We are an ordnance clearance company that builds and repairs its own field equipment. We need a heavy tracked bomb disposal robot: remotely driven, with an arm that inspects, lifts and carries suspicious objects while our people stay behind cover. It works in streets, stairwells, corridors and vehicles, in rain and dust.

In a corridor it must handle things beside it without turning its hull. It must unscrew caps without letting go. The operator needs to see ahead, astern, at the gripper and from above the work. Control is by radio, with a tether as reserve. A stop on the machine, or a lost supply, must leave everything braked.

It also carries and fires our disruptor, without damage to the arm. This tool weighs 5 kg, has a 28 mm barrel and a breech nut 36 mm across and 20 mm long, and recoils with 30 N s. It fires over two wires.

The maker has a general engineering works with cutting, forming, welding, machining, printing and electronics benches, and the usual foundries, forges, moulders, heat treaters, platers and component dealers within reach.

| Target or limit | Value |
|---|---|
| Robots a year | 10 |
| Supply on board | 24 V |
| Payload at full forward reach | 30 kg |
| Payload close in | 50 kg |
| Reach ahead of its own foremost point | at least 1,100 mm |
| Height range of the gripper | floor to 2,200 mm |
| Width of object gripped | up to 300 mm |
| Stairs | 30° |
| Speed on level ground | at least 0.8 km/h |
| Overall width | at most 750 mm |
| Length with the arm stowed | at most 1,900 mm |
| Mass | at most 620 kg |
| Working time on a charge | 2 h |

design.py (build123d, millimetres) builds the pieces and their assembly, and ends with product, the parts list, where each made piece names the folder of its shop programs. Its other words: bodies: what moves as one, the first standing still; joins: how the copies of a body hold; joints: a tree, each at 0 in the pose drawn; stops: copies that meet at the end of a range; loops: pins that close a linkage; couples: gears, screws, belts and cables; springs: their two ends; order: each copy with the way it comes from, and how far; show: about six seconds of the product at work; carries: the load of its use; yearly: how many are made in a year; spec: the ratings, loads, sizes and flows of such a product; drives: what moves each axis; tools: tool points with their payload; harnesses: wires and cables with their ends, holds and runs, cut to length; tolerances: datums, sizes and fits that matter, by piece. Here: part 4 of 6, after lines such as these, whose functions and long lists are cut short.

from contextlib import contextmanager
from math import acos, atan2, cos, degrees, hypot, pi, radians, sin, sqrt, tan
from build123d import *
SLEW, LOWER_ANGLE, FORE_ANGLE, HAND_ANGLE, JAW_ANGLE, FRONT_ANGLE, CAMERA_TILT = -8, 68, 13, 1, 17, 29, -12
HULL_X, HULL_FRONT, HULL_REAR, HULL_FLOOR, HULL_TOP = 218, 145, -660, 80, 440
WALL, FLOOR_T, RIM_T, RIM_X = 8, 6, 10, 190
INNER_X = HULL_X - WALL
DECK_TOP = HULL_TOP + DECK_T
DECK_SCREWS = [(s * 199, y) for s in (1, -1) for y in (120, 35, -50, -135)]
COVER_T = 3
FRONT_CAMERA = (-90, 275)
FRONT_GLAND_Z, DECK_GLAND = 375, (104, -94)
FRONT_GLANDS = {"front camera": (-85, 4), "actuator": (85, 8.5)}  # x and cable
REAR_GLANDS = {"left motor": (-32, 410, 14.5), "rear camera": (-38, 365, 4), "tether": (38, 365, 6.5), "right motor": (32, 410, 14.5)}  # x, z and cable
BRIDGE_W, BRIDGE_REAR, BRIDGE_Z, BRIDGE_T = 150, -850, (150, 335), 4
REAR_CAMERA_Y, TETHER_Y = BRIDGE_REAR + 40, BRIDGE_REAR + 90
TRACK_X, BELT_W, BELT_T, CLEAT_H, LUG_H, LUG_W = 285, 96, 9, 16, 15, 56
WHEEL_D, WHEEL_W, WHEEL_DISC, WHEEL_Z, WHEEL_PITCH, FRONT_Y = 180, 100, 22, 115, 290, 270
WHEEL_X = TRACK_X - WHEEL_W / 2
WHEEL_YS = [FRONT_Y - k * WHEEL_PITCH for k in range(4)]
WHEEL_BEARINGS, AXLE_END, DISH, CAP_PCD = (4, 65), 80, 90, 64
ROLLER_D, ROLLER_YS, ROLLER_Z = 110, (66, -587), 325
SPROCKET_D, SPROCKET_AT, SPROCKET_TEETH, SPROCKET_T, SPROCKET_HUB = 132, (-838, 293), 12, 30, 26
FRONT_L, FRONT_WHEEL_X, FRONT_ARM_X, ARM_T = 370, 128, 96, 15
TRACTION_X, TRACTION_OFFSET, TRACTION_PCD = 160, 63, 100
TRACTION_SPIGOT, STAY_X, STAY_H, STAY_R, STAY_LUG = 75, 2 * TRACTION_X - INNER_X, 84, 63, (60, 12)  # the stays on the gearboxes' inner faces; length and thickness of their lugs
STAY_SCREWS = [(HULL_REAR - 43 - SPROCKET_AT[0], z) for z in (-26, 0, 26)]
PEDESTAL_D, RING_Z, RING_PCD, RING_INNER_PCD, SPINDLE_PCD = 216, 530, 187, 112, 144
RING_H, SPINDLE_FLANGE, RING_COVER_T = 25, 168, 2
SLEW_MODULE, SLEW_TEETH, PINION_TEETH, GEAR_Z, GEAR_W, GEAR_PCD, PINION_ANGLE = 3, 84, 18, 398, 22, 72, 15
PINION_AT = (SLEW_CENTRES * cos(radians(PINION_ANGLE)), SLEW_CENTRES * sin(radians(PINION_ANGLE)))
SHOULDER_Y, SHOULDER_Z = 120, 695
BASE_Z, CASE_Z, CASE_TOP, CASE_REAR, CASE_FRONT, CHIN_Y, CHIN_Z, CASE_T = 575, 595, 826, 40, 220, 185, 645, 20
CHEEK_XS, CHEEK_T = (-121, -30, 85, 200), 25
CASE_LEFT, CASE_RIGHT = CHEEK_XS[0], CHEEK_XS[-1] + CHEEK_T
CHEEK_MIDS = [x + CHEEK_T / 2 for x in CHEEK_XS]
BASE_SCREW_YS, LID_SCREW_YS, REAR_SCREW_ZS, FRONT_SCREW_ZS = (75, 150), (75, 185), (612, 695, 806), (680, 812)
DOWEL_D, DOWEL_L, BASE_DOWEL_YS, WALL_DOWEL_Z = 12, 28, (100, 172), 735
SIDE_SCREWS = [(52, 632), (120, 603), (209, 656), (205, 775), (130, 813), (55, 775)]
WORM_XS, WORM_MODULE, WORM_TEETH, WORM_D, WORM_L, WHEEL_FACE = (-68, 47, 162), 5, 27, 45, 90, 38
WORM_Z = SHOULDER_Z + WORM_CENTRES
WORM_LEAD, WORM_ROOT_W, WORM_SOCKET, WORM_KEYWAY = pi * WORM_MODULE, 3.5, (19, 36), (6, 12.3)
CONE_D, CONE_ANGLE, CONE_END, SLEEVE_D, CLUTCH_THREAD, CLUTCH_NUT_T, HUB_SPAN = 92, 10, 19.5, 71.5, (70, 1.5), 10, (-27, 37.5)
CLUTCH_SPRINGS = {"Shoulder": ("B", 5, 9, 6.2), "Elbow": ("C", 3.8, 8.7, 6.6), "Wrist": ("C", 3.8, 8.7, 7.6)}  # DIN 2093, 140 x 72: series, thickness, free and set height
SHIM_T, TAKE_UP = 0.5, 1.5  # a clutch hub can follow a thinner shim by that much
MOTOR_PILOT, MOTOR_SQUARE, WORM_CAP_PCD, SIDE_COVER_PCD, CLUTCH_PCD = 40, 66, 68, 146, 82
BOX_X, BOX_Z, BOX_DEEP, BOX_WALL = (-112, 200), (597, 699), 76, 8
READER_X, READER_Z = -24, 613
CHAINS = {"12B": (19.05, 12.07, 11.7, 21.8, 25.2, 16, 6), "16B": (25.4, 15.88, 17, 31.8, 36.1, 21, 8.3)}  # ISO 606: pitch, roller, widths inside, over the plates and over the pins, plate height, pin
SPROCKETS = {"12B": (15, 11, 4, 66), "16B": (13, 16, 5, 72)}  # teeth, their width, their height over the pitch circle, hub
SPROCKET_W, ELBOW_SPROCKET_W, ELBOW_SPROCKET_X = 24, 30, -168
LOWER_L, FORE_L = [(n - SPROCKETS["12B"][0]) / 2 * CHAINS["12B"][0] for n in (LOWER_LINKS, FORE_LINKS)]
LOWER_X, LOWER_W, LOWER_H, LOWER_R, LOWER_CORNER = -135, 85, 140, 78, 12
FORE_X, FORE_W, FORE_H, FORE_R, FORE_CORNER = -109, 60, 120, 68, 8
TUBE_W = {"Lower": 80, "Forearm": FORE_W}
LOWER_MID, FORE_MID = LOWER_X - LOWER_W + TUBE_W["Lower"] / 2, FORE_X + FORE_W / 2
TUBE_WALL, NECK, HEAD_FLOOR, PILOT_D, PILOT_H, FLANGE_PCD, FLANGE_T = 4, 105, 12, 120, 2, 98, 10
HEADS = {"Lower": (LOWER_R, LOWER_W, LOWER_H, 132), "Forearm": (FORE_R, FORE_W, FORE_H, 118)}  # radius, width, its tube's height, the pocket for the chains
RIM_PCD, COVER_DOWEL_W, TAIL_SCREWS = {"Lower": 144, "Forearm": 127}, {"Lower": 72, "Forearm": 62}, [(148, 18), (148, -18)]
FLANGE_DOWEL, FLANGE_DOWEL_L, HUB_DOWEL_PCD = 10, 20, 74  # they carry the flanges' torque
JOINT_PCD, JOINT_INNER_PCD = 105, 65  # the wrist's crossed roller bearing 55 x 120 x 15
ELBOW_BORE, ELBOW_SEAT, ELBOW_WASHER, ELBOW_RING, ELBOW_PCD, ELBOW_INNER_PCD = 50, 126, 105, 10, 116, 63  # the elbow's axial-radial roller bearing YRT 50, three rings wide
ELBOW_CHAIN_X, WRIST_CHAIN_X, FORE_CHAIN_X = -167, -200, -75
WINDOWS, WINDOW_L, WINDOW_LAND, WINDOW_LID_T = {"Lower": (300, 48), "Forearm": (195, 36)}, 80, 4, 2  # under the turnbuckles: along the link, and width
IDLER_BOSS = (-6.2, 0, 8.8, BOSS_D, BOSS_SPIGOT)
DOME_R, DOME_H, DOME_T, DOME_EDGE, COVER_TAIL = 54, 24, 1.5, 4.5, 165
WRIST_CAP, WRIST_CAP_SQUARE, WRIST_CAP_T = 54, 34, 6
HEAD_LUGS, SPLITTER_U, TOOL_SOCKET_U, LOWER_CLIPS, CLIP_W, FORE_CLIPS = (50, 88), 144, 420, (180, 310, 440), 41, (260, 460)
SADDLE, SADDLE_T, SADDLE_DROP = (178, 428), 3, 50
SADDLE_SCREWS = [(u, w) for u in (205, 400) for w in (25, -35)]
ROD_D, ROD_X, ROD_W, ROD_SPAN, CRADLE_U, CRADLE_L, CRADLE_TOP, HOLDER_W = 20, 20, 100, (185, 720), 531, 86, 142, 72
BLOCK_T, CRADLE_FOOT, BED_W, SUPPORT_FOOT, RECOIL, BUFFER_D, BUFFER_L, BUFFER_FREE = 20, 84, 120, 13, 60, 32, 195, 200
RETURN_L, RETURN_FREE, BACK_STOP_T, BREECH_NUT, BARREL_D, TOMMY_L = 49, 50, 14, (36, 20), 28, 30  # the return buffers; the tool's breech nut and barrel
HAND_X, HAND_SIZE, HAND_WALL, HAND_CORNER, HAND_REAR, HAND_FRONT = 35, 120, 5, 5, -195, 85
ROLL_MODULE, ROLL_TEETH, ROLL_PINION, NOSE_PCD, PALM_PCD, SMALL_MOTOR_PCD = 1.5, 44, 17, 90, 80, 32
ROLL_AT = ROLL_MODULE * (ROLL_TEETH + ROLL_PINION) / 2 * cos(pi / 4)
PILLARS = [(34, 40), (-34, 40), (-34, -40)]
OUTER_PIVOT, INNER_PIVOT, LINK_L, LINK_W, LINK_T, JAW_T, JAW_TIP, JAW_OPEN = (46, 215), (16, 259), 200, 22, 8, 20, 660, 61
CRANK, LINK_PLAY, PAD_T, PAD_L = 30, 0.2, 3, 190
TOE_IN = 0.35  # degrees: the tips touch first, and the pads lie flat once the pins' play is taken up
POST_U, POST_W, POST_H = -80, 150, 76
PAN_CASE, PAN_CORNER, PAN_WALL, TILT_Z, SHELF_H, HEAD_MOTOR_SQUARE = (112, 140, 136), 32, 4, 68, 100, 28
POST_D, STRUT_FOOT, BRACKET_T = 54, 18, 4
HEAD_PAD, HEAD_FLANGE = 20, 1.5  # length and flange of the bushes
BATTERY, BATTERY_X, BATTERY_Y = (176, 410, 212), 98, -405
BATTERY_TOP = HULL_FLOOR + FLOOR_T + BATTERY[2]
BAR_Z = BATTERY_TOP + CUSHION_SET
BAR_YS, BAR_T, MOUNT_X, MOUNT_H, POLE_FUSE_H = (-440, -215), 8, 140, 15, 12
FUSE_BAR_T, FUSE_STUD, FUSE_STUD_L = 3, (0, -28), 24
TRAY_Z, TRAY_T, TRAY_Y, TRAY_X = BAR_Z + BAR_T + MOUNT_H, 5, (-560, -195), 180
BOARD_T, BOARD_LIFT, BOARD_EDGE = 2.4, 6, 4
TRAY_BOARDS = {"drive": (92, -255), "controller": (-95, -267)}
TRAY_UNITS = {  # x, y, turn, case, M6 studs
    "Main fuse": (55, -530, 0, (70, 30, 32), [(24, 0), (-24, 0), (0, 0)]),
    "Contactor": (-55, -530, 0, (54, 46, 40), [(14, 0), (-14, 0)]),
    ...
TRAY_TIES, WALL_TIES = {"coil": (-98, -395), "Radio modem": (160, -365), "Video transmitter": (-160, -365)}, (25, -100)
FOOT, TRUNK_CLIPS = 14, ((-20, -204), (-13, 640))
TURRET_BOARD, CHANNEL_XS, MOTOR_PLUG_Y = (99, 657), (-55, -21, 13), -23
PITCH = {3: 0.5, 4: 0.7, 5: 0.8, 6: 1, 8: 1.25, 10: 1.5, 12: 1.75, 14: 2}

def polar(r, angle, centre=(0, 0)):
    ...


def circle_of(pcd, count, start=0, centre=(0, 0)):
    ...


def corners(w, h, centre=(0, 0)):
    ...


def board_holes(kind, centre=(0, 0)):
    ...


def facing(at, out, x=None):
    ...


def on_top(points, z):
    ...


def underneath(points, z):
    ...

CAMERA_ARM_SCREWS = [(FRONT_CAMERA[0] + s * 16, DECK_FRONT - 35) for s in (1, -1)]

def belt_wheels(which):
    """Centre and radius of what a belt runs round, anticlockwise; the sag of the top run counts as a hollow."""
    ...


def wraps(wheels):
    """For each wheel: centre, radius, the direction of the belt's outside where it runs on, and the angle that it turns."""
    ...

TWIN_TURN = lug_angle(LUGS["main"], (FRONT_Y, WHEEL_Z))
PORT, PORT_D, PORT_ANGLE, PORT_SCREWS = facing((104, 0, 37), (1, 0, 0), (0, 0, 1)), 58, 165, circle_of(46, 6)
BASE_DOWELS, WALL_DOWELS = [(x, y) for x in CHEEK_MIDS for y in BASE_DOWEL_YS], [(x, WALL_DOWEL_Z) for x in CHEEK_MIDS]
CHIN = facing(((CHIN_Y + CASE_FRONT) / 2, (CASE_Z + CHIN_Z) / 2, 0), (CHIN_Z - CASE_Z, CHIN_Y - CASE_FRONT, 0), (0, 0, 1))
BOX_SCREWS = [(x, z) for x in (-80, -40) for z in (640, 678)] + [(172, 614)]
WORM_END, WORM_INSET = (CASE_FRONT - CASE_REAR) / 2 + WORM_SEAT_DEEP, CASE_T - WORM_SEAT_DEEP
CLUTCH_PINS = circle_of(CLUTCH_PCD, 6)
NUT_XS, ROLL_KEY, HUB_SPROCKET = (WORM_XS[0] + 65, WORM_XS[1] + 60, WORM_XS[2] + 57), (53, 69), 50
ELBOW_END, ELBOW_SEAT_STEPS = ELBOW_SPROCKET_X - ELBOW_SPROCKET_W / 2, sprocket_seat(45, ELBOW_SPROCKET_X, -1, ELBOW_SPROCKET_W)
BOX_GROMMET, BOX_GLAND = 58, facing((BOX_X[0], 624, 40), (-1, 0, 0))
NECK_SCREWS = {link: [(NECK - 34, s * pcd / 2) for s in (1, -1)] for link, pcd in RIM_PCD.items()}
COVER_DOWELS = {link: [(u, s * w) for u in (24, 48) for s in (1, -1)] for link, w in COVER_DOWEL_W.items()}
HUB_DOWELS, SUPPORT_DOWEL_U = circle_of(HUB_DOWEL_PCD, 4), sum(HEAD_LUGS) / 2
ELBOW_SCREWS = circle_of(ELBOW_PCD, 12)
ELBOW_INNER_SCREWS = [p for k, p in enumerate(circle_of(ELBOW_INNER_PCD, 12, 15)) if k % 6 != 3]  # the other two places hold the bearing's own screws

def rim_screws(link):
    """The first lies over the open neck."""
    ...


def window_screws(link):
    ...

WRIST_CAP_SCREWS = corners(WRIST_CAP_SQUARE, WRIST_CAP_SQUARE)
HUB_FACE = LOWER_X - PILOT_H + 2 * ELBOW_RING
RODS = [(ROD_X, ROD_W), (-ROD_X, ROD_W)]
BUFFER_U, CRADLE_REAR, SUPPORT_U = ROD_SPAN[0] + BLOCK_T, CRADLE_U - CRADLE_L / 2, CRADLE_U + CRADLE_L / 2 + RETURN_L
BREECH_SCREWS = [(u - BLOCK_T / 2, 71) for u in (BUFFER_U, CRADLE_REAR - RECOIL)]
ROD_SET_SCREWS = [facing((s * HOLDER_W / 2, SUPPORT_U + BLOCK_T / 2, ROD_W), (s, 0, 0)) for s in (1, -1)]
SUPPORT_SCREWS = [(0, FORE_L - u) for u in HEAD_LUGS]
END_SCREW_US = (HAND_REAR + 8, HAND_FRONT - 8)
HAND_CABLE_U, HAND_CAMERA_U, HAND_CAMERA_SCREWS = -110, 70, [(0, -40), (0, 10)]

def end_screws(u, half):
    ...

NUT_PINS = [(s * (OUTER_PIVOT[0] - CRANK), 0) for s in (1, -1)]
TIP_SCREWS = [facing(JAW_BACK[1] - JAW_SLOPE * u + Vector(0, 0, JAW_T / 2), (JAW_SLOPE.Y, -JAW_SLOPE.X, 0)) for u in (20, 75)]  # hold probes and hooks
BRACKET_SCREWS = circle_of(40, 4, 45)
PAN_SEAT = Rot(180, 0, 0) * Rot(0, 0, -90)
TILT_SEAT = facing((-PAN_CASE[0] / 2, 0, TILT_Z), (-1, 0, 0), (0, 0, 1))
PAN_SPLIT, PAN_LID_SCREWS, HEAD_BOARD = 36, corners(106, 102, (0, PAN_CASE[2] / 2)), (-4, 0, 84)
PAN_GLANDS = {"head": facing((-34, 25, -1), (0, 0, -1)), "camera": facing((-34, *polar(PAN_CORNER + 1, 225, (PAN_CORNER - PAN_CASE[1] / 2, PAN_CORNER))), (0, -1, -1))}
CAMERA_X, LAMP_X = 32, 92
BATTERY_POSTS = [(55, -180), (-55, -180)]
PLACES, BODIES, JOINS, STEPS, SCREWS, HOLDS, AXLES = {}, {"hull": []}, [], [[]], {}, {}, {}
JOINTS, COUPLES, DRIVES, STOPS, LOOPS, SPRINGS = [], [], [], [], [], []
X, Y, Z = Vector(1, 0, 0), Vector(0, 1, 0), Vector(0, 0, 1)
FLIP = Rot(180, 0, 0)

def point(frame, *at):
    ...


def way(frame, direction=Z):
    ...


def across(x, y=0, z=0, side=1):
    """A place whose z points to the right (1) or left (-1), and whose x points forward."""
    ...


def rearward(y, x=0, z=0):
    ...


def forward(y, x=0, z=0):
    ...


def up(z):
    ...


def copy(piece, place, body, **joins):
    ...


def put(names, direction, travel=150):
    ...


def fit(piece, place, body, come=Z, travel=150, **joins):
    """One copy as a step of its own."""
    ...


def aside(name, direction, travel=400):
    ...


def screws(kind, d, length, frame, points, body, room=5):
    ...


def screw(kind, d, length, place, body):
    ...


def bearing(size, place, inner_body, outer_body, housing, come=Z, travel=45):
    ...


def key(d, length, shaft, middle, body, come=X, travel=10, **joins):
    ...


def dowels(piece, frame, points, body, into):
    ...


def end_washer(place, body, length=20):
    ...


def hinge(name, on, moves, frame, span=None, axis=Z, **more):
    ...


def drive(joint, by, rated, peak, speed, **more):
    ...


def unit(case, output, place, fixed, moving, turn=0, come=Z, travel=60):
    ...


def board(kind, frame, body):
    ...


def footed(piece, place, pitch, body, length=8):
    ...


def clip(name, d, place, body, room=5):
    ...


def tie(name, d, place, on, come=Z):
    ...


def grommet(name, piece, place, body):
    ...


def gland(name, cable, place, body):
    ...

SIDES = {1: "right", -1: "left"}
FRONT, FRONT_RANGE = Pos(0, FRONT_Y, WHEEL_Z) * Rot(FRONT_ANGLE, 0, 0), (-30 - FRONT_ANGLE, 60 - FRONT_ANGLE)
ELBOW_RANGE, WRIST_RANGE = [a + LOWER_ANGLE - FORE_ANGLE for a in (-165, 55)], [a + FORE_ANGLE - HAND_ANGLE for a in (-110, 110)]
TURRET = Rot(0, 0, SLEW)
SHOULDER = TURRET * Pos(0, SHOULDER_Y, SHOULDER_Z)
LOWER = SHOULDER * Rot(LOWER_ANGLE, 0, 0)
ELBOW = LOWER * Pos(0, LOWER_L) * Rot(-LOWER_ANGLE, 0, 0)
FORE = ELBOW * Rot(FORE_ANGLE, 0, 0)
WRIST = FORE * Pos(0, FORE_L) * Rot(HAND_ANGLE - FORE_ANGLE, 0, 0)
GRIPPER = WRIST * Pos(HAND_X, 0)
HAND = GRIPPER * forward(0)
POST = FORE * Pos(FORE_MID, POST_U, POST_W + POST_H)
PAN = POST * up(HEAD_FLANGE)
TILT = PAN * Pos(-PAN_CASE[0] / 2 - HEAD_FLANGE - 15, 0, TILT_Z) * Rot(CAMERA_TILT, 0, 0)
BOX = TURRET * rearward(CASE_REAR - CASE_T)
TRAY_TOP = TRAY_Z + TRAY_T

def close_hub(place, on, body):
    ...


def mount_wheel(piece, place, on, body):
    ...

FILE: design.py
def mount_track(s):
    side, track = SIDES[s], f"{SIDES[s]} track"
    face, hub = across(s * INNER_X, *SPROCKET_AT, s), across(s * WHEEL_X, *SPROCKET_AT, s)
    turn = Rot(0, 0, s * wraps(belt_wheels("main"))[0][2])
    stay = across(s * STAY_X, *SPROCKET_AT, -s)
    with aside(f"{side} traction drive", [[-s * 7, 0, 0], [0, -300, 0]], None):
        pair = copy("Traction gearmotor", across(s * TRACTION_X + INNER_X - TRACTION_X, *SPROCKET_AT), "hull"), copy("Traction output", face * turn, track)
        put(pair, Z)
        fit("Gearbox stay", stay, "hull", travel=20)
        screws("Cap", 8, 20, stay * up(WALL), circle_of(TRACTION_PCD, 4, 45), "hull")
    screws("Cap", 8, 20, face * up(WALL), circle_of(TRACTION_PCD, 4, 45), "hull")
    screws("Cap", 8, 20, stay, underneath(STAY_SCREWS, -STAY_LUG[1]), "hull")
    middle = hub * turn * up(WHEEL_W / 2)
    fit("Sprocket flange", middle * FLIP, track, -Z)
    sprocket = fit("Track sprocket", middle * up(-SPROCKET_T / 2), track)
    fit("Sprocket flange", middle, track)
    end_washer(hub * up(76), track, 25)
    hinge(track, "hull", track, Pos(hub.position), axis=-X)
    drive(track, pair, 118, 300, 225)
    place, twin = across(s * WHEEL_X, FRONT_Y, WHEEL_Z, s) * Rot(0, 0, s * TWIN_TURN), f"{side} wheel 1"
    with aside(twin, s * X, 300):
        wheels = {twin: fit("Twin wheel", place, twin)}
        JOINS.append([bearing("6008", place * up(FRONT_WHEEL_X - WHEEL_X + 4), "front frame", twin, wheels[twin], -Z), "Tilt shaft-1", "press"])
        bearing("6205", place * up(WHEEL_BEARINGS[1]), "front frame", twin, wheels[twin])
    close_hub(place, "front frame", twin)
    hinge(twin, "front frame", twin, Pos(place.position), axis=-X)
    for k, on in ((1, f"{side} carrier 1"), (2, f"{side} carrier 2"), (3, "hull")):
        wheels[f"{side} wheel {k + 1}"] = mount_wheel("Road wheel", across(s * WHEEL_X, WHEEL_YS[k], WHEEL_Z, s), on, f"{side} wheel {k + 1}")
    for k, y in enumerate(ROLLER_YS):
        wheels[f"{side} roller {k + 1}"] = mount_wheel("Return roller", across(s * WHEEL_X, y, ROLLER_Z, s), "hull", f"{side} roller {k + 1}")
    nose = mount_wheel("Road wheel", FRONT * across(s * FRONT_WHEEL_X, FRONT_L, 0, s), "front frame", f"{side} nose wheel")
    front = copy("Front belt", FRONT * across(s * (FRONT_WHEEL_X + WHEEL_W / 2)), "front frame")
    main = copy("Main belt", across(s * TRACK_X), "hull")
    for name, piece, body in ((front, "Front", "front frame"), (main, "Main", "hull")):
        ply = copy(f"{piece} cord ply", PLACES[f"{piece} belt"][-1], body)
        JOINS.append([name, ply, "overmould"])
        STEPS[-1].extend({"put": [part], "in_place": "wound"} for part in (ply, name))  # one endless moulding, laid on with the rollers and the nose wheel off, and drawn at rest
    COUPLES.extend({"follows": name, "drive": track, "between": [wheel, sprocket], "belt": main} for name, wheel in wheels.items())
    COUPLES.append({"follows": f"{side} nose wheel", "drive": twin, "between": [nose, wheels[twin]], "belt": front})


def tray_place(name):
    return Pos(*TRAY_UNITS[name][:2], TRAY_TOP) * Rot(0, 0, TRAY_UNITS[name][2])


REAR_CAMERA = Pos(-25, REAR_CAMERA_Y, BRIDGE_Z[1] + BRIDGE_T / 2) * Rot(0, 0, 180)
TETHER = Pos(38, TETHER_Y, BRIDGE_Z[1] + BRIDGE_T / 2)


def mount_electrics():
    for s in SIDES:
        fit("Battery", Pos(s * BATTERY_X, BATTERY_Y, HULL_FLOOR + FLOOR_T), "hull", travel=400)
    for y in BAR_YS:
        with aside(f"battery bar {BAR_YS.index(y) + 1}", Z):
            bar = fit("Battery bar", Pos(0, y, BAR_Z), "hull")
            for turn in (0, 180):
                fit("Battery cushion", Pos(0, y, BAR_Z) * Rot(180, 0, turn), "hull", glue=bar)
        screw("Button", 8, 20, Pos(0, y, BAR_Z + BAR_T), "hull")
    mounts = [(s * MOUNT_X, y) for s in SIDES for y in BAR_YS]
    put([copy("Rubber mount", Pos(*p, BAR_Z + BAR_T), "hull") for p in mounts], Z)
    with aside("tray", Z):
        fit("Tray", up(TRAY_Z), "hull")
        for name, (*_, case, studs) in TRAY_UNITS.items():
            footed(name, tray_place(name), case[0] + FOOT, "hull")
        for kind, at in TRAY_BOARDS.items():
            board(kind, Pos(*at, TRAY_TOP), "hull")
        for name, at in TRAY_TIES.items():
            tie(name, 3.4, Pos(*at, TRAY_TOP), "Tray-1")
    screws("Cap", 6, 12, up(TRAY_TOP), mounts, "hull")
    for name, (x, z, cable) in REAR_GLANDS.items():
        gland(name, cable, rearward(HULL_REAR, x, z), "hull")
    for name, (x, cable) in FRONT_GLANDS.items():
        gland(name, cable, forward(HULL_FRONT, x, FRONT_GLAND_Z), "hull")
    for k, y in enumerate(WALL_TIES, 1):
        tie(f"wall {k}", 4, facing((-INNER_X, y, FRONT_GLAND_Z), X, Z), "Left side-1", [Z * 40, X * 150])
    footed("Small camera", REAR_CAMERA, 56, "hull")
    footed("Tether socket", TETHER, 56, "hull")
    clip("tray", 11, Pos(*TRUNK_CLIPS[0], TRAY_TOP), "hull")
    put([copy("Nut M6", tray_place(name) * Pos(*p, case[2] + 5.2), "hull") for name, (*_, case, studs) in TRAY_UNITS.items() for p in studs], Z)
    poles, (*plain, plus) = Pos(0, BATTERY_Y, BATTERY_TOP + 5), [(s * BATTERY_X + x, y) for s in SIDES for x, y in BATTERY_POSTS]
    screws("Hexagon", 8, 12, poles * up(1.2), plain, "hull")
    fit("Pole fuse holder", poles * Pos(*plus), "hull")
    screws("Hexagon", 8, 16, poles * up(FUSE_BAR_T), [plus], "hull")
    seat = poles * Pos(*plus) * Pos(*FUSE_STUD, FUSE_BAR_T)
    fit("Pole fuse", seat, "hull")
    fit("Nut M8", seat * up(POLE_FUSE_H + 1.2), "hull")


SLEW_MOTOR = rearward(PINION_AT[1] - 46, PINION_AT[0], DECK_TOP + 68)
NOSE_CAMERA = Pos(*FRONT_CAMERA, DECK_TOP + 10)


def mount_deck():
    gearbox, ring = Pos(*PINION_AT, DECK_TOP), up(RING_Z)
    mesh = Rot(0, 0, PINION_ANGLE + 180 / PINION_TEETH)
    with aside("turret deck", Z):
        fit("Turret deck", up(HULL_TOP), "hull")
        gland("deck", 8.5, Pos(*DECK_GLAND, DECK_TOP), "hull")
        pedestal = up(DECK_TOP) * Rot(0, 0, PORT_ANGLE)
        drum = fit("Pedestal", pedestal, "hull")
        fit("Port cover", pedestal * PORT, "hull")
        screws("Button", 4, 8, pedestal * PORT * up(COVER_T), PORT_SCREWS, "hull")
        put([copy("Slewing ring outer", ring, "hull"), copy("Slewing ring inner", TURRET * ring, "turret")], Z)
        screws("Cap", 8, 100, ring * up(16.4), circle_of(RING_PCD, 12), "hull")
        fit("Ring cover", ring * up(RING_H), "hull", glue=[drum, "Slewing ring outer-1"])
        with aside("slew spindle", Z, 200):
            spindle = fit("Slew spindle", TURRET * ring, "turret")
            dowels("Flange dowel", up(GEAR_Z + GEAR_W + FLANGE_DOWEL_L / 2) * Rot(0, 0, PINION_ANGLE) * FLIP, circle_of(GEAR_PCD, 6, 30), "turret", spindle)
            fit("Turret V-ring", up(BASE_Z) * FLIP, "turret", -Z, 30, press=spindle)
        screws("Countersunk", 8, 40, TURRET * up(BASE_Z), circle_of(RING_INNER_PCD, 12), "turret")
        pair = copy("Slew gearbox", gearbox, "hull"), copy("Slew output", gearbox * mesh, "slew pinion")
        put([*pair, copy("Slew motor", SLEW_MOTOR, "hull")], Z)
        screws("Cap", 8, 30, up(HULL_TOP), underneath(circle_of(66, 4, 45, PINION_AT), 0), "hull")
        gear = fit("Slew gear", up(GEAR_Z) * Rot(0, 0, PINION_ANGLE), "turret", -Z)
        screws("Cap", 8, 35, up(GEAR_Z), underneath(circle_of(GEAR_PCD, 6, PINION_ANGLE), 0), "turret")
        end = Pos(*PINION_AT, GEAR_Z - 3) * mesh
        pinion = fit("Slew pinion", end, "slew pinion", -Z)
        fit("Washer M8", end * FLIP, "slew pinion")
        screw("Cap", 8, 16, end * FLIP * up(4), "slew pinion")
    screws("Button", 10, 25, up(DECK_TOP), DECK_SCREWS, "hull")
    fit("Camera arm", up(DECK_TOP), "hull")
    screws("Cap", 6, 20, up(DECK_TOP + 10), CAMERA_ARM_SCREWS, "hull")
    footed("Small camera", NOSE_CAMERA, 56, "hull", 12)
    hinge("turret", "hull", "turret", ring, (-200 - SLEW, 200 - SLEW))
    hinge("slew pinion", "hull", "slew pinion", gearbox)
    COUPLES.append({"follows": "slew pinion", "drive": "turret", "ratio": -SLEW_TEETH / PINION_TEETH, "between": [pinion, gear]})
    drive("turret", pair, 500, 900, 12)


def mount_shoulder_frame():
    with aside("shoulder frame", Z):
        base = fit("Shoulder base", TURRET * up(BASE_Z), "turret")
        dowels("Housing dowel", TURRET * up(CASE_Z - DOWEL_L / 2), BASE_DOWELS, "turret", base)
        for x in WORM_XS:
            footed("Encoder reader", TURRET * Pos(x + READER_X, SHOULDER_Y, CASE_Z) * Rot(0, 0, 90), 48, "turret", 12)
        for piece, x, mid in zip(("Left cheek", "Shoulder cheek", "Elbow cheek", "Right cheek"), CHEEK_XS, CHEEK_MIDS):
            fit(piece, TURRET * across(x), "turret", Y)
            screws("Countersunk", 10, 40, TURRET, underneath([(mid, y) for y in BASE_SCREW_YS], BASE_Z), "turret")
    screws("Countersunk", 10, 35, TURRET * up(CASE_Z), circle_of(SPINDLE_PCD, 6, 15), "turret")


def mount_clutch(name, x, shaft, body):
    """A disc spring wedges the bronze wheel between two steel cones, in grease (friction 0.11). It slips at the drive's peak torque: 26.5 kN give 1600 N m, 13.2 give 800 and 8.3 give 500."""
    place, title = shaft * up(x), name.capitalize()
    with aside(f"{name} clutch", Z):
        hub = fit(f"{title} clutch hub", place, body)
        fit("Encoder ring", place * up(HUB_SPAN[0]), body, -Z, glue=hub)
        dowels("Clutch pin", place * up(-13.5), CLUTCH_PINS, body, hub)
        fit("Worm wheel", SHOULDER * across(x) * Rot(0, 0, 90 + 180 / WORM_TEETH), body)
        fit("Clutch cone", place, body)
        fit(f"{title} clutch spring", place * up(CONE_END), body)
        fit("Clutch nut", place * up(CONE_END + CLUTCH_SPRINGS[title][3]), body)


def weld_link(name, tip_head, frame, x, side, width, length, body):
    """Two heads TIG-welded to a tube. x is the root head's floor, side the way its cover faces; the tip's floor faces right."""
    middle = x + side * width / 2
    root, tip = frame * across(x, side=side), frame * facing((middle + width / 2, length, 0), -X, -Y)
    tube = fit(f"{name} tube", frame * forward(0, x + side * (width - TUBE_W[name] / 2)), body)
    for head, place in ((f"{name} head", root), (tip_head, tip)):
        fit(head, place, body, -X, weld=tube)
    return root, tip


def mount_elbow_hub():
    """Bearing, hub, seal and sprocket in the lower arm's tip; returns the sprocket."""
    outer, hub = LOWER * across(LOWER_X - PILOT_H, LOWER_L), FORE * across(0)
    put([copy("Elbow bearing outer", outer, "lower arm"), copy("Elbow bearing inner", hub * up(LOWER_X - PILOT_H), "forearm")], way(outer))
    screws("Cap", 5, 20, outer * up(ELBOW_RING), ELBOW_SCREWS, "lower arm")
    with aside("forearm hub", way(outer), 120):
        name = fit("Elbow hub", hub, "forearm")
        dowels("Flange dowel", hub * up(HUB_FACE), HUB_DOWELS, "forearm", name)
        fit("Shaft bush 30", hub * up(HUB_FACE + FLANGE_T), "forearm", press=name)
        fit("Elbow V-ring", hub * up(FORE_X) * FLIP, "forearm", -Z, 30, press=name)
    screws("Cap", 5, 35, hub, underneath(ELBOW_INNER_SCREWS, HUB_FACE - 3 * ELBOW_RING), "forearm")
    sprocket = fit("Elbow sprocket", hub * up(ELBOW_CHAIN_X), "forearm", -Z, glue=name)  # retaining compound takes up the play of each sprocket's spline
    fit("Shaft bush 30", hub * up(ELBOW_END) * FLIP, "forearm", press=name)
    return sprocket


def mount_wrist_hub(tip):
    """Crossed roller bearing, seal, hub and sprocket in the forearm's tip; returns the sprocket."""
    outer, hub = tip * up(PILOT_H) * FLIP, tip * Rot(0, 0, 180 + FORE_ANGLE - HAND_ANGLE) * up(PILOT_H - 26)
    rings = copy("Joint bearing outer", outer, "forearm"), copy("Joint bearing inner", hub * up(FLANGE_T + 1), "hand")
    put(rings, way(outer))
    screws("Cap", 5, 20, outer * up(9.6), circle_of(JOINT_PCD, 8), "forearm")
    fit("Wrist V-ring", tip * FLIP, "forearm", travel=30, press=rings[0])
    name = fit("Joint hub", hub, "hand", -Z, 120)
    screws("Countersunk", 5, 20, hub * FLIP, circle_of(JOINT_INNER_PCD, 8), "hand")
    return fit("Chain sprocket 45", hub * up(HUB_SPROCKET), "hand", glue=name)


def close_head(link, head, body, dome, elbow=None):
    """elbow: the head whose cover carries the idler, and is dowelled to it. The wrist's has a flat cap for a dome."""
    place, (neck, *rim) = head * up(HEADS[link][1]), rim_screws(link)
    outside = place * up(COVER_T)
    if elbow:
        dowels("Cover dowel", outside * up(-14), COVER_DOWELS[link], body, elbow)
    piece = f"{link} elbow cover" if elbow else f"{link} cover"
    with aside(piece.lower(), way(place), 25):
        cover = fit(piece, place, body)
        if elbow:
            boss = fit("Idler boss", place, body, -Z, weld=cover)
            fit("Idler bush", place * up(IDLER_BOSS[0]) * FLIP, body, press=boss)
        put([copy("Clinch nut M4", place * seat, body, press=cover) for seat in underneath([neck] if dome else WRIST_CAP_SCREWS, 0)], way(place, -Z))
    screws("Button", 4, 10, outside, NECK_SCREWS[link] + ([] if dome else rim), body)
    screws("Button", 4, 8, outside, TAIL_SCREWS, body)
    if dome:
        fit(dome, outside * up(DOME_H) * FLIP, body, -Z, 20)
        for length, points in ((8, [neck]), (12, rim)):
            screws("Button", 4, length, outside * up(DOME_T), points, body)
    else:
        fit("Wrist cap", outside, body, travel=20)
        screws("Button", 4, 12, outside * up(WRIST_CAP_T), WRIST_CAP_SCREWS, body)


def close_window(link, frame, x, body):
    place = frame * facing((x, WINDOWS[link][0], -HEADS[link][2] / 2), -Z, Y)
    fit(f"{link} window lid", place, body, travel=20)
    screws("Button", 4, 6, place * up(WINDOW_LID_T), window_screws(link), body)


def thread_chain(piece, place, body):
    name = copy(piece, place, body)
    STEPS[-1].append({"put": [name], "in_place": "threaded"})  # closed by a connecting link, and drawn at rest as one band
    return name


def mount_arm():
    """Three nested shafts leave the shoulder housing: the outer carries the lower arm, the others drive elbow and wrist by chains."""
    left = way(TURRET, -X)
    lag = 360 * LOWER_L / (CHAINS["16B"][0] * SPROCKETS["16B"][0])  # between the teeth of the elbow's two sprockets
    outer, middle, inner = [SHOULDER * across(0) * Rot(0, 0, a) for a in (LOWER_ANGLE, FORE_ANGLE - lag, HAND_ANGLE)]
    mount_clutch("shoulder", WORM_XS[0], outer, "lower arm")
    fit("Felt seal", outer * up(CASE_LEFT) * FLIP, "turret", glue="Left cheek-1")
    with aside("shoulder shaft", left):
        shaft = fit("Shoulder shaft", outer, "lower arm")
        dowels("Flange dowel", outer * up(LOWER_X - PILOT_H + FLANGE_DOWEL_L / 2) * FLIP, circle_of(FLANGE_PCD, 8), "lower arm", shaft)
        bearing("32012", outer * up(CASE_LEFT + 21) * FLIP, "lower arm", "turret", "Left cheek-1", -Z, 150)
        fit("Preload spacer", outer * up(WORM_XS[0] - 32), "lower arm")
        fit("Preload shim", outer * up(WORM_XS[0] + HUB_SPAN[0] - SHIM_T), "lower arm")  # picked to preload the two taper bearings
        fit("Shaft bush 45", outer * up(LOWER_X - PILOT_H) * FLIP, "lower arm", press=shaft)
    fit("Shoulder spacer", outer * up(WORM_XS[0] + HUB_SPAN[1]), "lower arm", travel=50)
    bearing("32011", outer * up(WORM_XS[0] + 42), "lower arm", "turret", "Shoulder cheek-1")
    fit("Lock nut KM11", outer * up(NUT_XS[0]), "lower arm", travel=30)
    with aside("lower arm", left):
        lower_root, lower_tip = weld_link("Lower", "Elbow head", LOWER, LOWER_X, -1, LOWER_W, LOWER_L, "lower arm")
        fit("Lower strip", lower_root * up(LOWER_W), "lower arm", weld="Lower tube-1")
        fit("Name plate", lower_root * up(LOWER_W + COVER_T), "lower arm", glue="Lower strip-1")
    screws("Countersunk", 8, 20, lower_root * up(HEAD_FLOOR), circle_of(FLANGE_PCD, 8, 22.5), "lower arm")
    drivers = {}
    for k, name, place, sprocket, x, size, nut, wall in ((1, "elbow", middle, "Elbow sprocket", ELBOW_CHAIN_X, "6208", "KM8", "Elbow"), (2, "wrist", inner, "Chain sprocket 30", WRIST_CHAIN_X, "6205", "KM5", "Right")):
        body = f"{name} shaft"
        mount_clutch(name, WORM_XS[k], place, body)
        with aside(body, left, 500):
            shaft = fit(body.capitalize(), place, body)
            drivers[name] = fit(sprocket, place * up(x), body, -Z, glue=shaft)
            if name == "elbow":
                fit("Shaft bush 30", place * up(ELBOW_END) * FLIP, body, press=shaft)
                fit("Thrust ring", place * up(ELBOW_END) * FLIP, body)
            else:
                end_washer(place * up(x - SPROCKET_W / 2) * FLIP, body)
        fit(f"{name.capitalize()} spacer", place * up(WORM_XS[k] + HUB_SPAN[1]), body, travel=50)
        bearing(size, place * up(WORM_XS[k] + 42), body, "turret", f"{wall} cheek-1")
        fit(f"Lock nut {nut}", place * up(NUT_XS[k]), body, travel=30)
        hinge(body, "turret", body, place * up(WORM_XS[k] + 50))
    elbow = mount_elbow_hub()
    with aside("forearm", way(TURRET, X), 100):
        fore_root, fore_tip = weld_link("Forearm", "Forearm head", FORE, FORE_X, 1, FORE_W, FORE_L, "forearm")
    screws("Countersunk", 8, 18, fore_root * up(HEAD_FLOOR), circle_of(FLANGE_PCD, 8, 22.5), "forearm")
    wrist = mount_wrist_hub(fore_tip)
    mount_tool_holder()
    wall, hub_end = GRIPPER * across(HAND_WALL - HAND_SIZE / 2), WRIST * across(FORE_CHAIN_X - SPROCKET_W / 2, side=-1)
    fit("Hand tube", HAND, "hand", X)
    screws("Cap", 8, 14, wall, circle_of(FLANGE_PCD, 8, 22.5), "hand")
    screw("Hexagon", 10, 80, wall, "hand")
    fit("Sprocket washer", hub_end, "hand")
    fit("Nut M10", hub_end * up(5), "hand")
    chains = [thread_chain("Elbow chain", LOWER * across(ELBOW_CHAIN_X), "lower arm")]
    idler = ELBOW * across(0) * Rot(0, 0, HAND_ANGLE + 180)
    with aside("elbow idler", way(idler), 200):
        shaft = fit("Idler shaft", idler, "elbow idler")
        onward = fit("Chain sprocket 30", idler * up(FORE_CHAIN_X), "elbow idler", glue=shaft)
        fit("Idler spacer", idler * up(FORE_CHAIN_X + SPROCKET_W / 2), "elbow idler")
    fit("Thrust ring", idler * up(ELBOW_END) * FLIP, "forearm")
    inward = fit("Chain sprocket 30", idler * up(WRIST_CHAIN_X), "elbow idler", -Z, glue=shaft)
    chains += [thread_chain("Lower wrist chain", LOWER * across(WRIST_CHAIN_X), "lower arm"), thread_chain("Upper wrist chain", FORE * across(FORE_CHAIN_X), "forearm")]
    close_head("Lower", lower_root, "lower arm", "Lower dome")
    close_head("Lower", lower_tip, "lower arm", "Lower dome", "Elbow head-1")
    close_head("Forearm", fore_root, "forearm", "Joint dome", "Forearm head-1")
    close_head("Forearm", fore_tip, "forearm", None)
    close_window("Lower", LOWER, LOWER_MID, "lower arm")  # once the chains are tensioned
    close_window("Forearm", FORE, FORE_MID, "forearm")
    hinge("shoulder", "turret", "lower arm", outer * up(CASE_LEFT), (-50 - LOWER_ANGLE, 170 - LOWER_ANGLE),
          after={"turret": -SLEW, "front tracks": FRONT_RANGE[0], "elbow": LOWER_ANGLE - FORE_ANGLE})  # the arm reaches lowest over lowered front tracks
    hinge("elbow", "lower arm", "forearm", ELBOW * across(LOWER_X), ELBOW_RANGE)
    hinge("wrist", "forearm", "hand", WRIST * across(FORE_X + FORE_W), WRIST_RANGE)
    hinge("elbow idler", "forearm", "elbow idler", idler * up(LOWER_X))
    # A chain passes the joints before its own, so its shaft turns by the sum of them all; the couples give only each joint's own share
    COUPLES.extend([{"follows": "elbow shaft", "drive": "elbow", "between": [drivers["elbow"], elbow], "belt": chains[0]},
                    {"follows": "elbow idler", "drive": "wrist", "between": [onward, wrist], "belt": chains[2]},
                    {"follows": "wrist shaft", "drive": "elbow idler", "between": [drivers["wrist"], inward], "belt": chains[1]}])


def close_shoulder():
    names, rear, front = ("shoulder", "elbow", "wrist"), TURRET * rearward(CASE_REAR), TURRET * rearward(CASE_FRONT + CASE_T)
    worms = [TURRET * facing((x, (CASE_REAR + CASE_FRONT) / 2, WORM_Z), Y, -Z) * Rot(0, 0, 360 * ((CASE_REAR + CASE_FRONT) / 2 - SHOULDER_Y) / WORM_LEAD) for x in WORM_XS]
    with aside("motor wall", way(rear), 100):
        wall = fit("Motor wall", rear, "turret")
        dowels("Housing dowel", rear * up(-DOWEL_L / 2), WALL_DOWELS, "turret", wall)
        cones = [bearing("32006", place * up(-WORM_END), f"{name} worm", "turret", wall) for name, place in zip(names, worms)]
    screws("Countersunk", 8, 35, rear * up(CASE_T), [(x, z) for x in CHEEK_MIDS for z in REAR_SCREW_ZS], "turret")
    for name, place, cone in zip(names, worms, cones):  # laid on its wheel, and screwed back into its rear bearing
        fit("Worm", place, f"{name} worm", [Z * 2 * WORM_LEAD, Vector(way(place.inverse())) * 100], press=cone)
        STEPS[-1][-1].update(lead=WORM_LEAD, at=point(place))
        hinge(f"{name} worm", "turret", f"{name} worm", place)
    with aside("worm wall", way(front, -Z), 100):
        wall = fit("Worm wall", front, "turret")
        dowels("Housing dowel", front * up(CASE_T - DOWEL_L / 2), WALL_DOWELS, "turret", wall)
    screws("Cap", 8, 35, front, underneath([(x, z) for x in CHEEK_MIDS for z in FRONT_SCREW_ZS], 0), "turret")
    for k, (name, place) in enumerate(zip(names, worms), 1):
        JOINS.append([bearing("32006", place * up(WORM_END) * FLIP, f"{name} worm", "turret", wall, -Z), f"Worm-{k}", "press"])
    chin = TURRET * across(0) * CHIN
    fit("Chin plate", chin, "turret", travel=30)
    screws("Button", 5, 12, chin * up(COVER_T), [(x, 0) for x in CHEEK_MIDS], "turret")
    fit("Side cover", SHOULDER * across(CASE_RIGHT), "turret")
    screws("Cap", 6, 16, SHOULDER * across(CASE_RIGHT + 6), circle_of(SIDE_COVER_PCD, 8, 22.5), "turret")
    fit("Side plate", TURRET * across(CASE_RIGHT), "turret")
    screws("Button", 5, 12, TURRET * across(CASE_RIGHT + COVER_T), SIDE_SCREWS, "turret")
    fit("Trunk seal", TURRET * up(CASE_Z), "turret", -Y, glue="Shoulder base-1")
    with aside("driver box", way(BOX), 200):
        fit("Driver box", BOX, "turret")
        for name, x in zip(names, WORM_XS):
            grommet(f"{name} motor", "Box grommet", BOX * facing((x, BOX_Z[1], BOX_GROMMET), Y), "turret")
            grommet(f"{name} encoder", "Encoder grommet", BOX * Pos(x + READER_X, READER_Z, 5), "turret")
        gland("box", 8.5, BOX * BOX_GLAND, "turret")
        clip("turret", 11, BOX * Pos(*TRUNK_CLIPS[1], 5), "turret", BOX_DEEP)
        board("drive", BOX * Pos(*TURRET_BOARD, 5), "turret")
    screws("Cap", 5, 20, BOX * up(5), BOX_SCREWS, "turret", BOX_DEEP)
    ratings = ((1380, 1600, 6, {}), (680, 800, 10, {"with": "shoulder"}), (420, 500, 15, {"with": "elbow"}))  # the wrist's motor turns with the shoulder too
    for k, (name, x, worm, (rated, peak, speed, more)) in enumerate(zip(names, WORM_XS, worms, ratings)):
        cap, motor = front * Pos(x, WORM_Z) * FLIP, BOX * Pos(x, WORM_Z)
        fit("Worm shim", cap * up(-WORM_INSET), "turret")  # picked to preload the two bearings
        fit("Worm cap", cap, "turret")
        screws("Cap", 6, 16, cap * up(6), circle_of(WORM_CAP_PCD, 6), "turret")
        pair = copy(f"{name.capitalize()} gearmotor", motor, "turret"), copy(f"{name.capitalize()} output", worm * FLIP * up(WORM_END + WORM_INSET), f"{name} worm")
        put(pair, way(motor))
        screws("Cap", 6, 20, motor * up(8), corners(MOTOR_SQUARE, MOTOR_SQUARE), "turret")
        COUPLES.append({"follows": f"{name} worm", "drive": f"{name} shaft" if k else name, "ratio": WORM_TEETH, "between": [f"Worm-{k + 1}", f"Worm wheel-{k + 1}"]})
        drive(name, pair, rated, peak, speed, **more)
    fit("Shoulder lid", TURRET * up(CASE_TOP), "turret")
    screws("Button", 6, 16, TURRET * up(CASE_TOP + 6), [(x, y) for x in CHEEK_MIDS for y in LID_SCREW_YS], "turret")
    put([copy("Grease nipple", TURRET * Pos(x, SHOULDER_Y, CASE_TOP + 6), "turret") for x in WORM_XS], Z, 20)


def mount_tool_holder():
    """The buffers give 90 N/mm together: a shot of 30 N s from a tool of 5 kg ends after 35 mm, at 3.6 kN. The return buffers give 360 N/mm, and stop it within 19 mm, at 7.2 kN."""
    body, middle = "forearm", FORE * Pos(FORE_MID, 0)
    fit("Breech block", middle * rearward(BUFFER_U), body, Y)
    stop = fit("Recoil stop", middle * rearward(CRADLE_REAR - RECOIL), body, Y)
    for s in SIDES:
        fit("Holder plate", middle * across(s * (FORE_W + SADDLE_T) / 2 - SADDLE_T / 2), body, s * Z, 15)
        for d, length, points in ((4, 8, SADDLE_SCREWS), (8, 16, BREECH_SCREWS)):
            screws("Button", d, length, middle, [across(s * (FORE_W / 2 + SADDLE_T), u, w, s) for u, w in points], body)
    support = fit("Rod support", middle, body)
    dowels("Flange dowel", middle * up(FORE_R - FLANGE_DOWEL_L / 2), [(0, FORE_L - SUPPORT_DOWEL_U)], body, support)
    screws("Countersunk", 8, 25, middle * up(FORE_R + SUPPORT_FOOT), SUPPORT_SCREWS, body)
    place = middle * Pos(0, CRADLE_U)
    with aside("cradle", way(place), 100):
        cradle = fit("Tool cradle", place, "cradle")
        for x, w in RODS:
            for s in (1, -1):
                fit("Cradle bush", place * facing((x, s * (CRADLE_L / 2 - 25), w), s * Y), "cradle", press=cradle)
    for x, w in RODS:
        fit("Recoil sleeve", middle * forward(BUFFER_U + BUFFER_L, x, w), "cradle", -Y)
        buffer = fit("Recoil buffer", middle * forward(BUFFER_U, x, w), body, -Y)
        bumper = fit("Return buffer", middle * forward(SUPPORT_U - RETURN_L, x, w), body, -Y)
        fit("Holder rod", middle * forward(ROD_SPAN[0], x, w), body, travel=560)
        SPRINGS.append({"copy": buffer, "from": [body, point(middle, x, BUFFER_U, w)], "to": ["cradle", point(middle, x, BUFFER_U + BUFFER_L, w)]})
    for seat in ROD_SET_SCREWS:
        screw("Set", 6, 6, middle * seat, body)
    fit("Muzzle block", middle * rearward(ROD_SPAN[1]), body, -Z)
    screws("Set", 6, 10, middle, underneath([(x, ROD_SPAN[1] - 20) for x, _ in RODS], ROD_W - ROD_D / 2 - 10), body)
    fit("Tool clamp", place * up(CRADLE_TOP), "cradle")
    put([copy("Tommy screw", place * Pos(*p, CRADLE_TOP + 10), "cradle") for p in circle_of(52, 2)], way(place))
    hinge("recoil", body, "cradle", place * Pos(ROD_X, 0, ROD_W), (0, RECOIL), -Y, type="slide")
    STOPS.extend({"joint": "recoil", "at": at, "between": [cradle, other]} for at, other in ((0, bumper), (RECOIL, stop)))


HAND_CAMERA = GRIPPER * Pos(0, HAND_CAMERA_U, HAND_SIZE / 2 + 6)


def screw_hand_end(u):
    for pair in (slice(2), slice(2, 4)):
        screws("Button", 6, 16, HAND, end_screws(u, HAND_SIZE / 2)[pair], "hand")

def mount_hand():
    """The jaw screw runs through the roll spindle, so the gripper turns without end and carries no wires."""
    with aside("hand drives", way(HAND)):
        nose = fit("Roll nose", HAND, "hand")
        fit("Hand front", HAND * up(HAND_FRONT) * Rot(0, 180, 0), "hand")
        screws("Cap", 5, 35, HAND * up(70) * FLIP, circle_of(NOSE_PCD, 4), "hand")
        bearing("6008", HAND * up(70), "gripper", "hand", nose, -Z)
        JOINS.append([bearing("6008", HAND * up(135), "gripper", "hand", nose), "Roll spindle-1", "press"])
        spindle = fit("Roll spindle", HAND, "gripper")
        fit("Screw bush", HAND * up(40), "gripper", -Z, press=spindle)
        fit("Screw bush", HAND * up(143), "gripper", press=spindle)
        key(30, 16, HAND, 61, "gripper")
        gear = fit("Roll gear", HAND * up(50), "gripper", -Z)
        fit("Lock nut KM6", HAND * up(50) * FLIP, "gripper")
        for place in (HAND * up(155), HAND * up(40) * FLIP):
            put([copy("Thrust bearing seat", place, "gripper"), copy("Thrust bearing runner", place * up(4.5), "jaw screw")], way(place))
        lead = fit("Jaw screw", HAND, "jaw screw", travel=200)
        coupling = fit("Jaw coupling", HAND, "jaw screw", -Z)
        fit("Coupling pin", HAND * facing((0, -12, 24), Y), "jaw screw", press=coupling)
        roll = HAND * Pos(ROLL_AT, -ROLL_AT, 39)
        put([copy("Short pillar", HAND * Pos(*p, 45), "hand") for p in PILLARS], way(HAND, -Z))
        with aside("roll drive", way(HAND, -Z), 150):
            fit("Roll motor plate", HAND * up(39), "hand")
            roll_pair = unit("Roll gearmotor", "Roll output", roll, "hand", "roll pinion", 135, -Z)
            screws("Countersunk", 4, 12, roll * up(6), circle_of(SMALL_MOTOR_PCD, 4), "hand")
            pinion = fit("Roll pinion", roll * up(10.5) * Rot(0, 0, 135), "roll pinion", glue=roll_pair[1])
        put([copy("Long pillar", HAND * Pos(*p, -1), "hand") for p in PILLARS], way(HAND, -Z))
        with aside("jaw drive", way(HAND, -Z), 150):
            fit("Jaw motor plate", HAND * up(-7), "hand")
            jaw_pair = unit("Jaw gearmotor", "Jaw output", HAND * up(-7), "hand", "jaw screw", 0, -Z)
            screws("Countersunk", 4, 12, HAND * up(-1), circle_of(SMALL_MOTOR_PCD, 4), "hand")
        screws("Cap", 5, 90, HAND, underneath(PILLARS, -7), "hand")
    screw_hand_end(END_SCREW_US[1])
    gland("hand camera", 4, GRIPPER * Pos(0, HAND_CABLE_U, HAND_SIZE / 2), "hand")
    gland("hand", 6.5, GRIPPER * Pos(0, HAND_CABLE_U, -HAND_SIZE / 2) * FLIP, "hand")
    fit("Camera plate", GRIPPER * up(HAND_SIZE / 2), "hand")
    screws("Button", 5, 12, GRIPPER * up(HAND_SIZE / 2 + 6), HAND_CAMERA_SCREWS, "hand")
    footed("Small camera", HAND_CAMERA, 56, "hand")
    hinge("roll", "hand", "gripper", HAND * up(110))
    hinge("roll pinion", "hand", "roll pinion", roll)
    hinge("jaw screw", "gripper", "jaw screw", HAND * up(110))
    COUPLES.append({"follows": "roll pinion", "drive": "roll", "ratio": -ROLL_TEETH / ROLL_PINION, "between": [pinion, gear]})
    COUPLES.append({"follows": "jaw screw", "drive": "jaws", "ratio": -360 / PITCH[14], "between": [lead, "Jaw nut-1"]})
    drive("roll", roll_pair, 38, 55, 40)
    drive("jaws", jaw_pair, 12600, 13100, 1.07, **{"with": "roll"})  # at the nut; 980 N at each jaw


def nut_place(angle):
    return OUTER_PIVOT[1] + CRANK * tan(radians(angle - JAW_OPEN / 2))


def mount_gripper():
    nut_y, face = nut_place(JAW_ANGLE), JAW_T / 2 + LINK_PLAY
    with aside("palm", way(HAND), 120):
        fit("Palm", GRIPPER, "gripper")
        with aside("jaw nut", way(GRIPPER), 80):
            nut = fit("Jaw nut", GRIPPER * Pos(0, nut_y), "jaw nut")
            for x, _ in NUT_PINS:
                fit("Nut pin", GRIPPER * Pos(x, nut_y, -18), "jaw nut")
                screw("Set", 4, 6, GRIPPER * forward(nut_y + 10, x), "jaw nut")
    screws("Cap", 8, 25, HAND * up(178), circle_of(PALM_PCD, 4, 45), "gripper")
    hinge("jaws", "gripper", "jaw nut", HAND * up(nut_y), (nut_place(0) - nut_y, nut_place(JAW_OPEN) - nut_y), type="slide")
    for s, side in SIDES.items():
        half = GRIPPER * Rot(0, 90 - 90 * s, 0)
        pin = half * Pos(OUTER_PIVOT[0] - CRANK, nut_y)
        finger = half * Pos(*polar(LINK_L, 90 - JAW_ANGLE))
        jaw = fit("Jaw", finger * up(-JAW_T / 2), f"{side} jaw")
        screws("Button", 4, 6, finger * up(-JAW_T / 2), TIP_SCREWS, f"{side} jaw")
        fit("Jaw pad", finger * Pos(PAD_T, JAW_TIP - LINK_L) * Rot(0, 0, TOE_IN) * across(0, -4, side=-1), f"{side} jaw", travel=30, glue=jaw)
        for piece, pivot, body in (("Jaw crank", OUTER_PIVOT, f"{side} crank"), ("Jaw link", INNER_PIVOT, f"{side} link")):
            place = half * Pos(*pivot) * Rot(0, 0, -JAW_ANGLE)
            pins = [fit("Link pin", place * Pos(0, y), body) for y in (0, LINK_L)]
            fit(piece, place * up(face), body, press=pins)
            fit(piece, place * up(-face - LINK_T), body, -Z, press=pins)
            for ends in (on_top([(0, 0), (0, LINK_L)], face + LINK_T), underneath([(0, 0), (0, LINK_L)], -face - LINK_T)):
                put([copy("Pin washer", place * end, body) for end in ends], way(place * ends[0]), 30)
                screws("Button", 5, 10, place, [end * up(1.2) for end in ends], body)
            hinge(body, "gripper", body, place)
            if piece == "Jaw crank":
                hinge(f"{side} jaw", body, f"{side} jaw", place * Pos(0, LINK_L))
                LOOPS.append({"between": [body, "jaw nut"], "type": "slot", "at": point(pin), "axis": way(pin), "along": way(place, Vector(polar(1, JAW_OPEN / 2)))})
            else:
                LOOPS.append({"between": [body, f"{side} jaw"], "at": point(place, 0, LINK_L), "axis": way(place)})


def mount_camera_head():
    with aside("camera head", way(FORE)):
        case = fit("Pan case", PAN, "camera pan")
        for name, seat in PAN_GLANDS.items():
            gland(name, 6.5, PAN * seat, "camera pan")
            fit("Gland nut", PAN * seat * up(-7) * FLIP, "camera pan", travel=20)
        pairs = {}
        for name, seat, moving, turn in (("pan", PAN_SEAT, "forearm", 90), ("tilt", TILT_SEAT, "camera tilt", -CAMERA_TILT)):
            pairs[name] = unit("Head gearmotor", "Head output", PAN * seat * up(-HEAD_PAD), "camera pan", moving, turn, [Z * -6, Y * 6, Z * -32])
            screws("Countersunk", 4, 25, PAN * seat, corners(HEAD_MOTOR_SQUARE, HEAD_MOTOR_SQUARE), "camera pan")
            fit("Head bush", PAN * seat, "camera pan", press=case)
        place = PAN * across(*HEAD_BOARD)
        fit("Node board", place, "camera pan")
        put([copy("Tapping screw", place * Pos(*p, BOARD_T), "camera pan") for p in board_holes("node")], way(place))
        boss = TILT * facing((15, 0, 0), -X, Z)
        for piece, place, body in (("Camera post", POST, "forearm"), ("Tilt boss", boss * FLIP, "camera tilt")):
            fit(piece, place, body, -Z)
            screw("Set", 6, 10, place * facing((13, 0, -8), X), body)
        with aside("camera", way(TILT, -X), 150):
            fit("Camera bracket", TILT * rearward(0), "camera tilt")
            for piece, x in (("Main camera", CAMERA_X), ("Head lamp", LAMP_X)):
                fit(piece, TILT * Pos(x, 0, SHELF_H), "camera tilt")
                screws("Button", 5, 12, TILT, underneath(circle_of(28, 2, 90, (x, 0)), SHELF_H - BRACKET_T), "camera tilt")
        screws("Button", 5, 12, boss * up(15 + BRACKET_T), BRACKET_SCREWS, "camera tilt")
        fit("Camera strut", FORE * across(FORE_MID - 10), "forearm", -Y)
        screws("Cap", 6, 30, POST, underneath(circle_of(26, 2, 90), -POST_H - 16), "forearm")
    screws("Cap", 8, 30, FORE * up(FORE_R + STRUT_FOOT), [(FORE_MID, u) for u in HEAD_LUGS], "forearm")
    hinge("camera pan", "forearm", "camera pan", PAN, (-180, 180))
    hinge("camera tilt", "camera pan", "camera tilt", TILT * Pos(20, 0), (-90 - CAMERA_TILT, 90 - CAMERA_TILT), X)
    for name, pair in pairs.items():
        drive(f"camera {name}", pair if name == "tilt" else pair[::-1], 2.5, 4, 30)  # the brake is the gearmotor's self-locking worm


SPLITTER = FORE * Pos(FORE_MID, SPLITTER_U, FORE_H / 2)
TOOL_SOCKET = FORE * facing((FORE_MID - 8, TOOL_SOCKET_U, -FORE_H / 2), -Z, Y)


def lay_gasket(piece, z, points):
    fit(piece, up(z), "hull", travel=20)
    put([copy("Gasket washer", Pos(*p, z), "hull") for p in points], Z, 20)
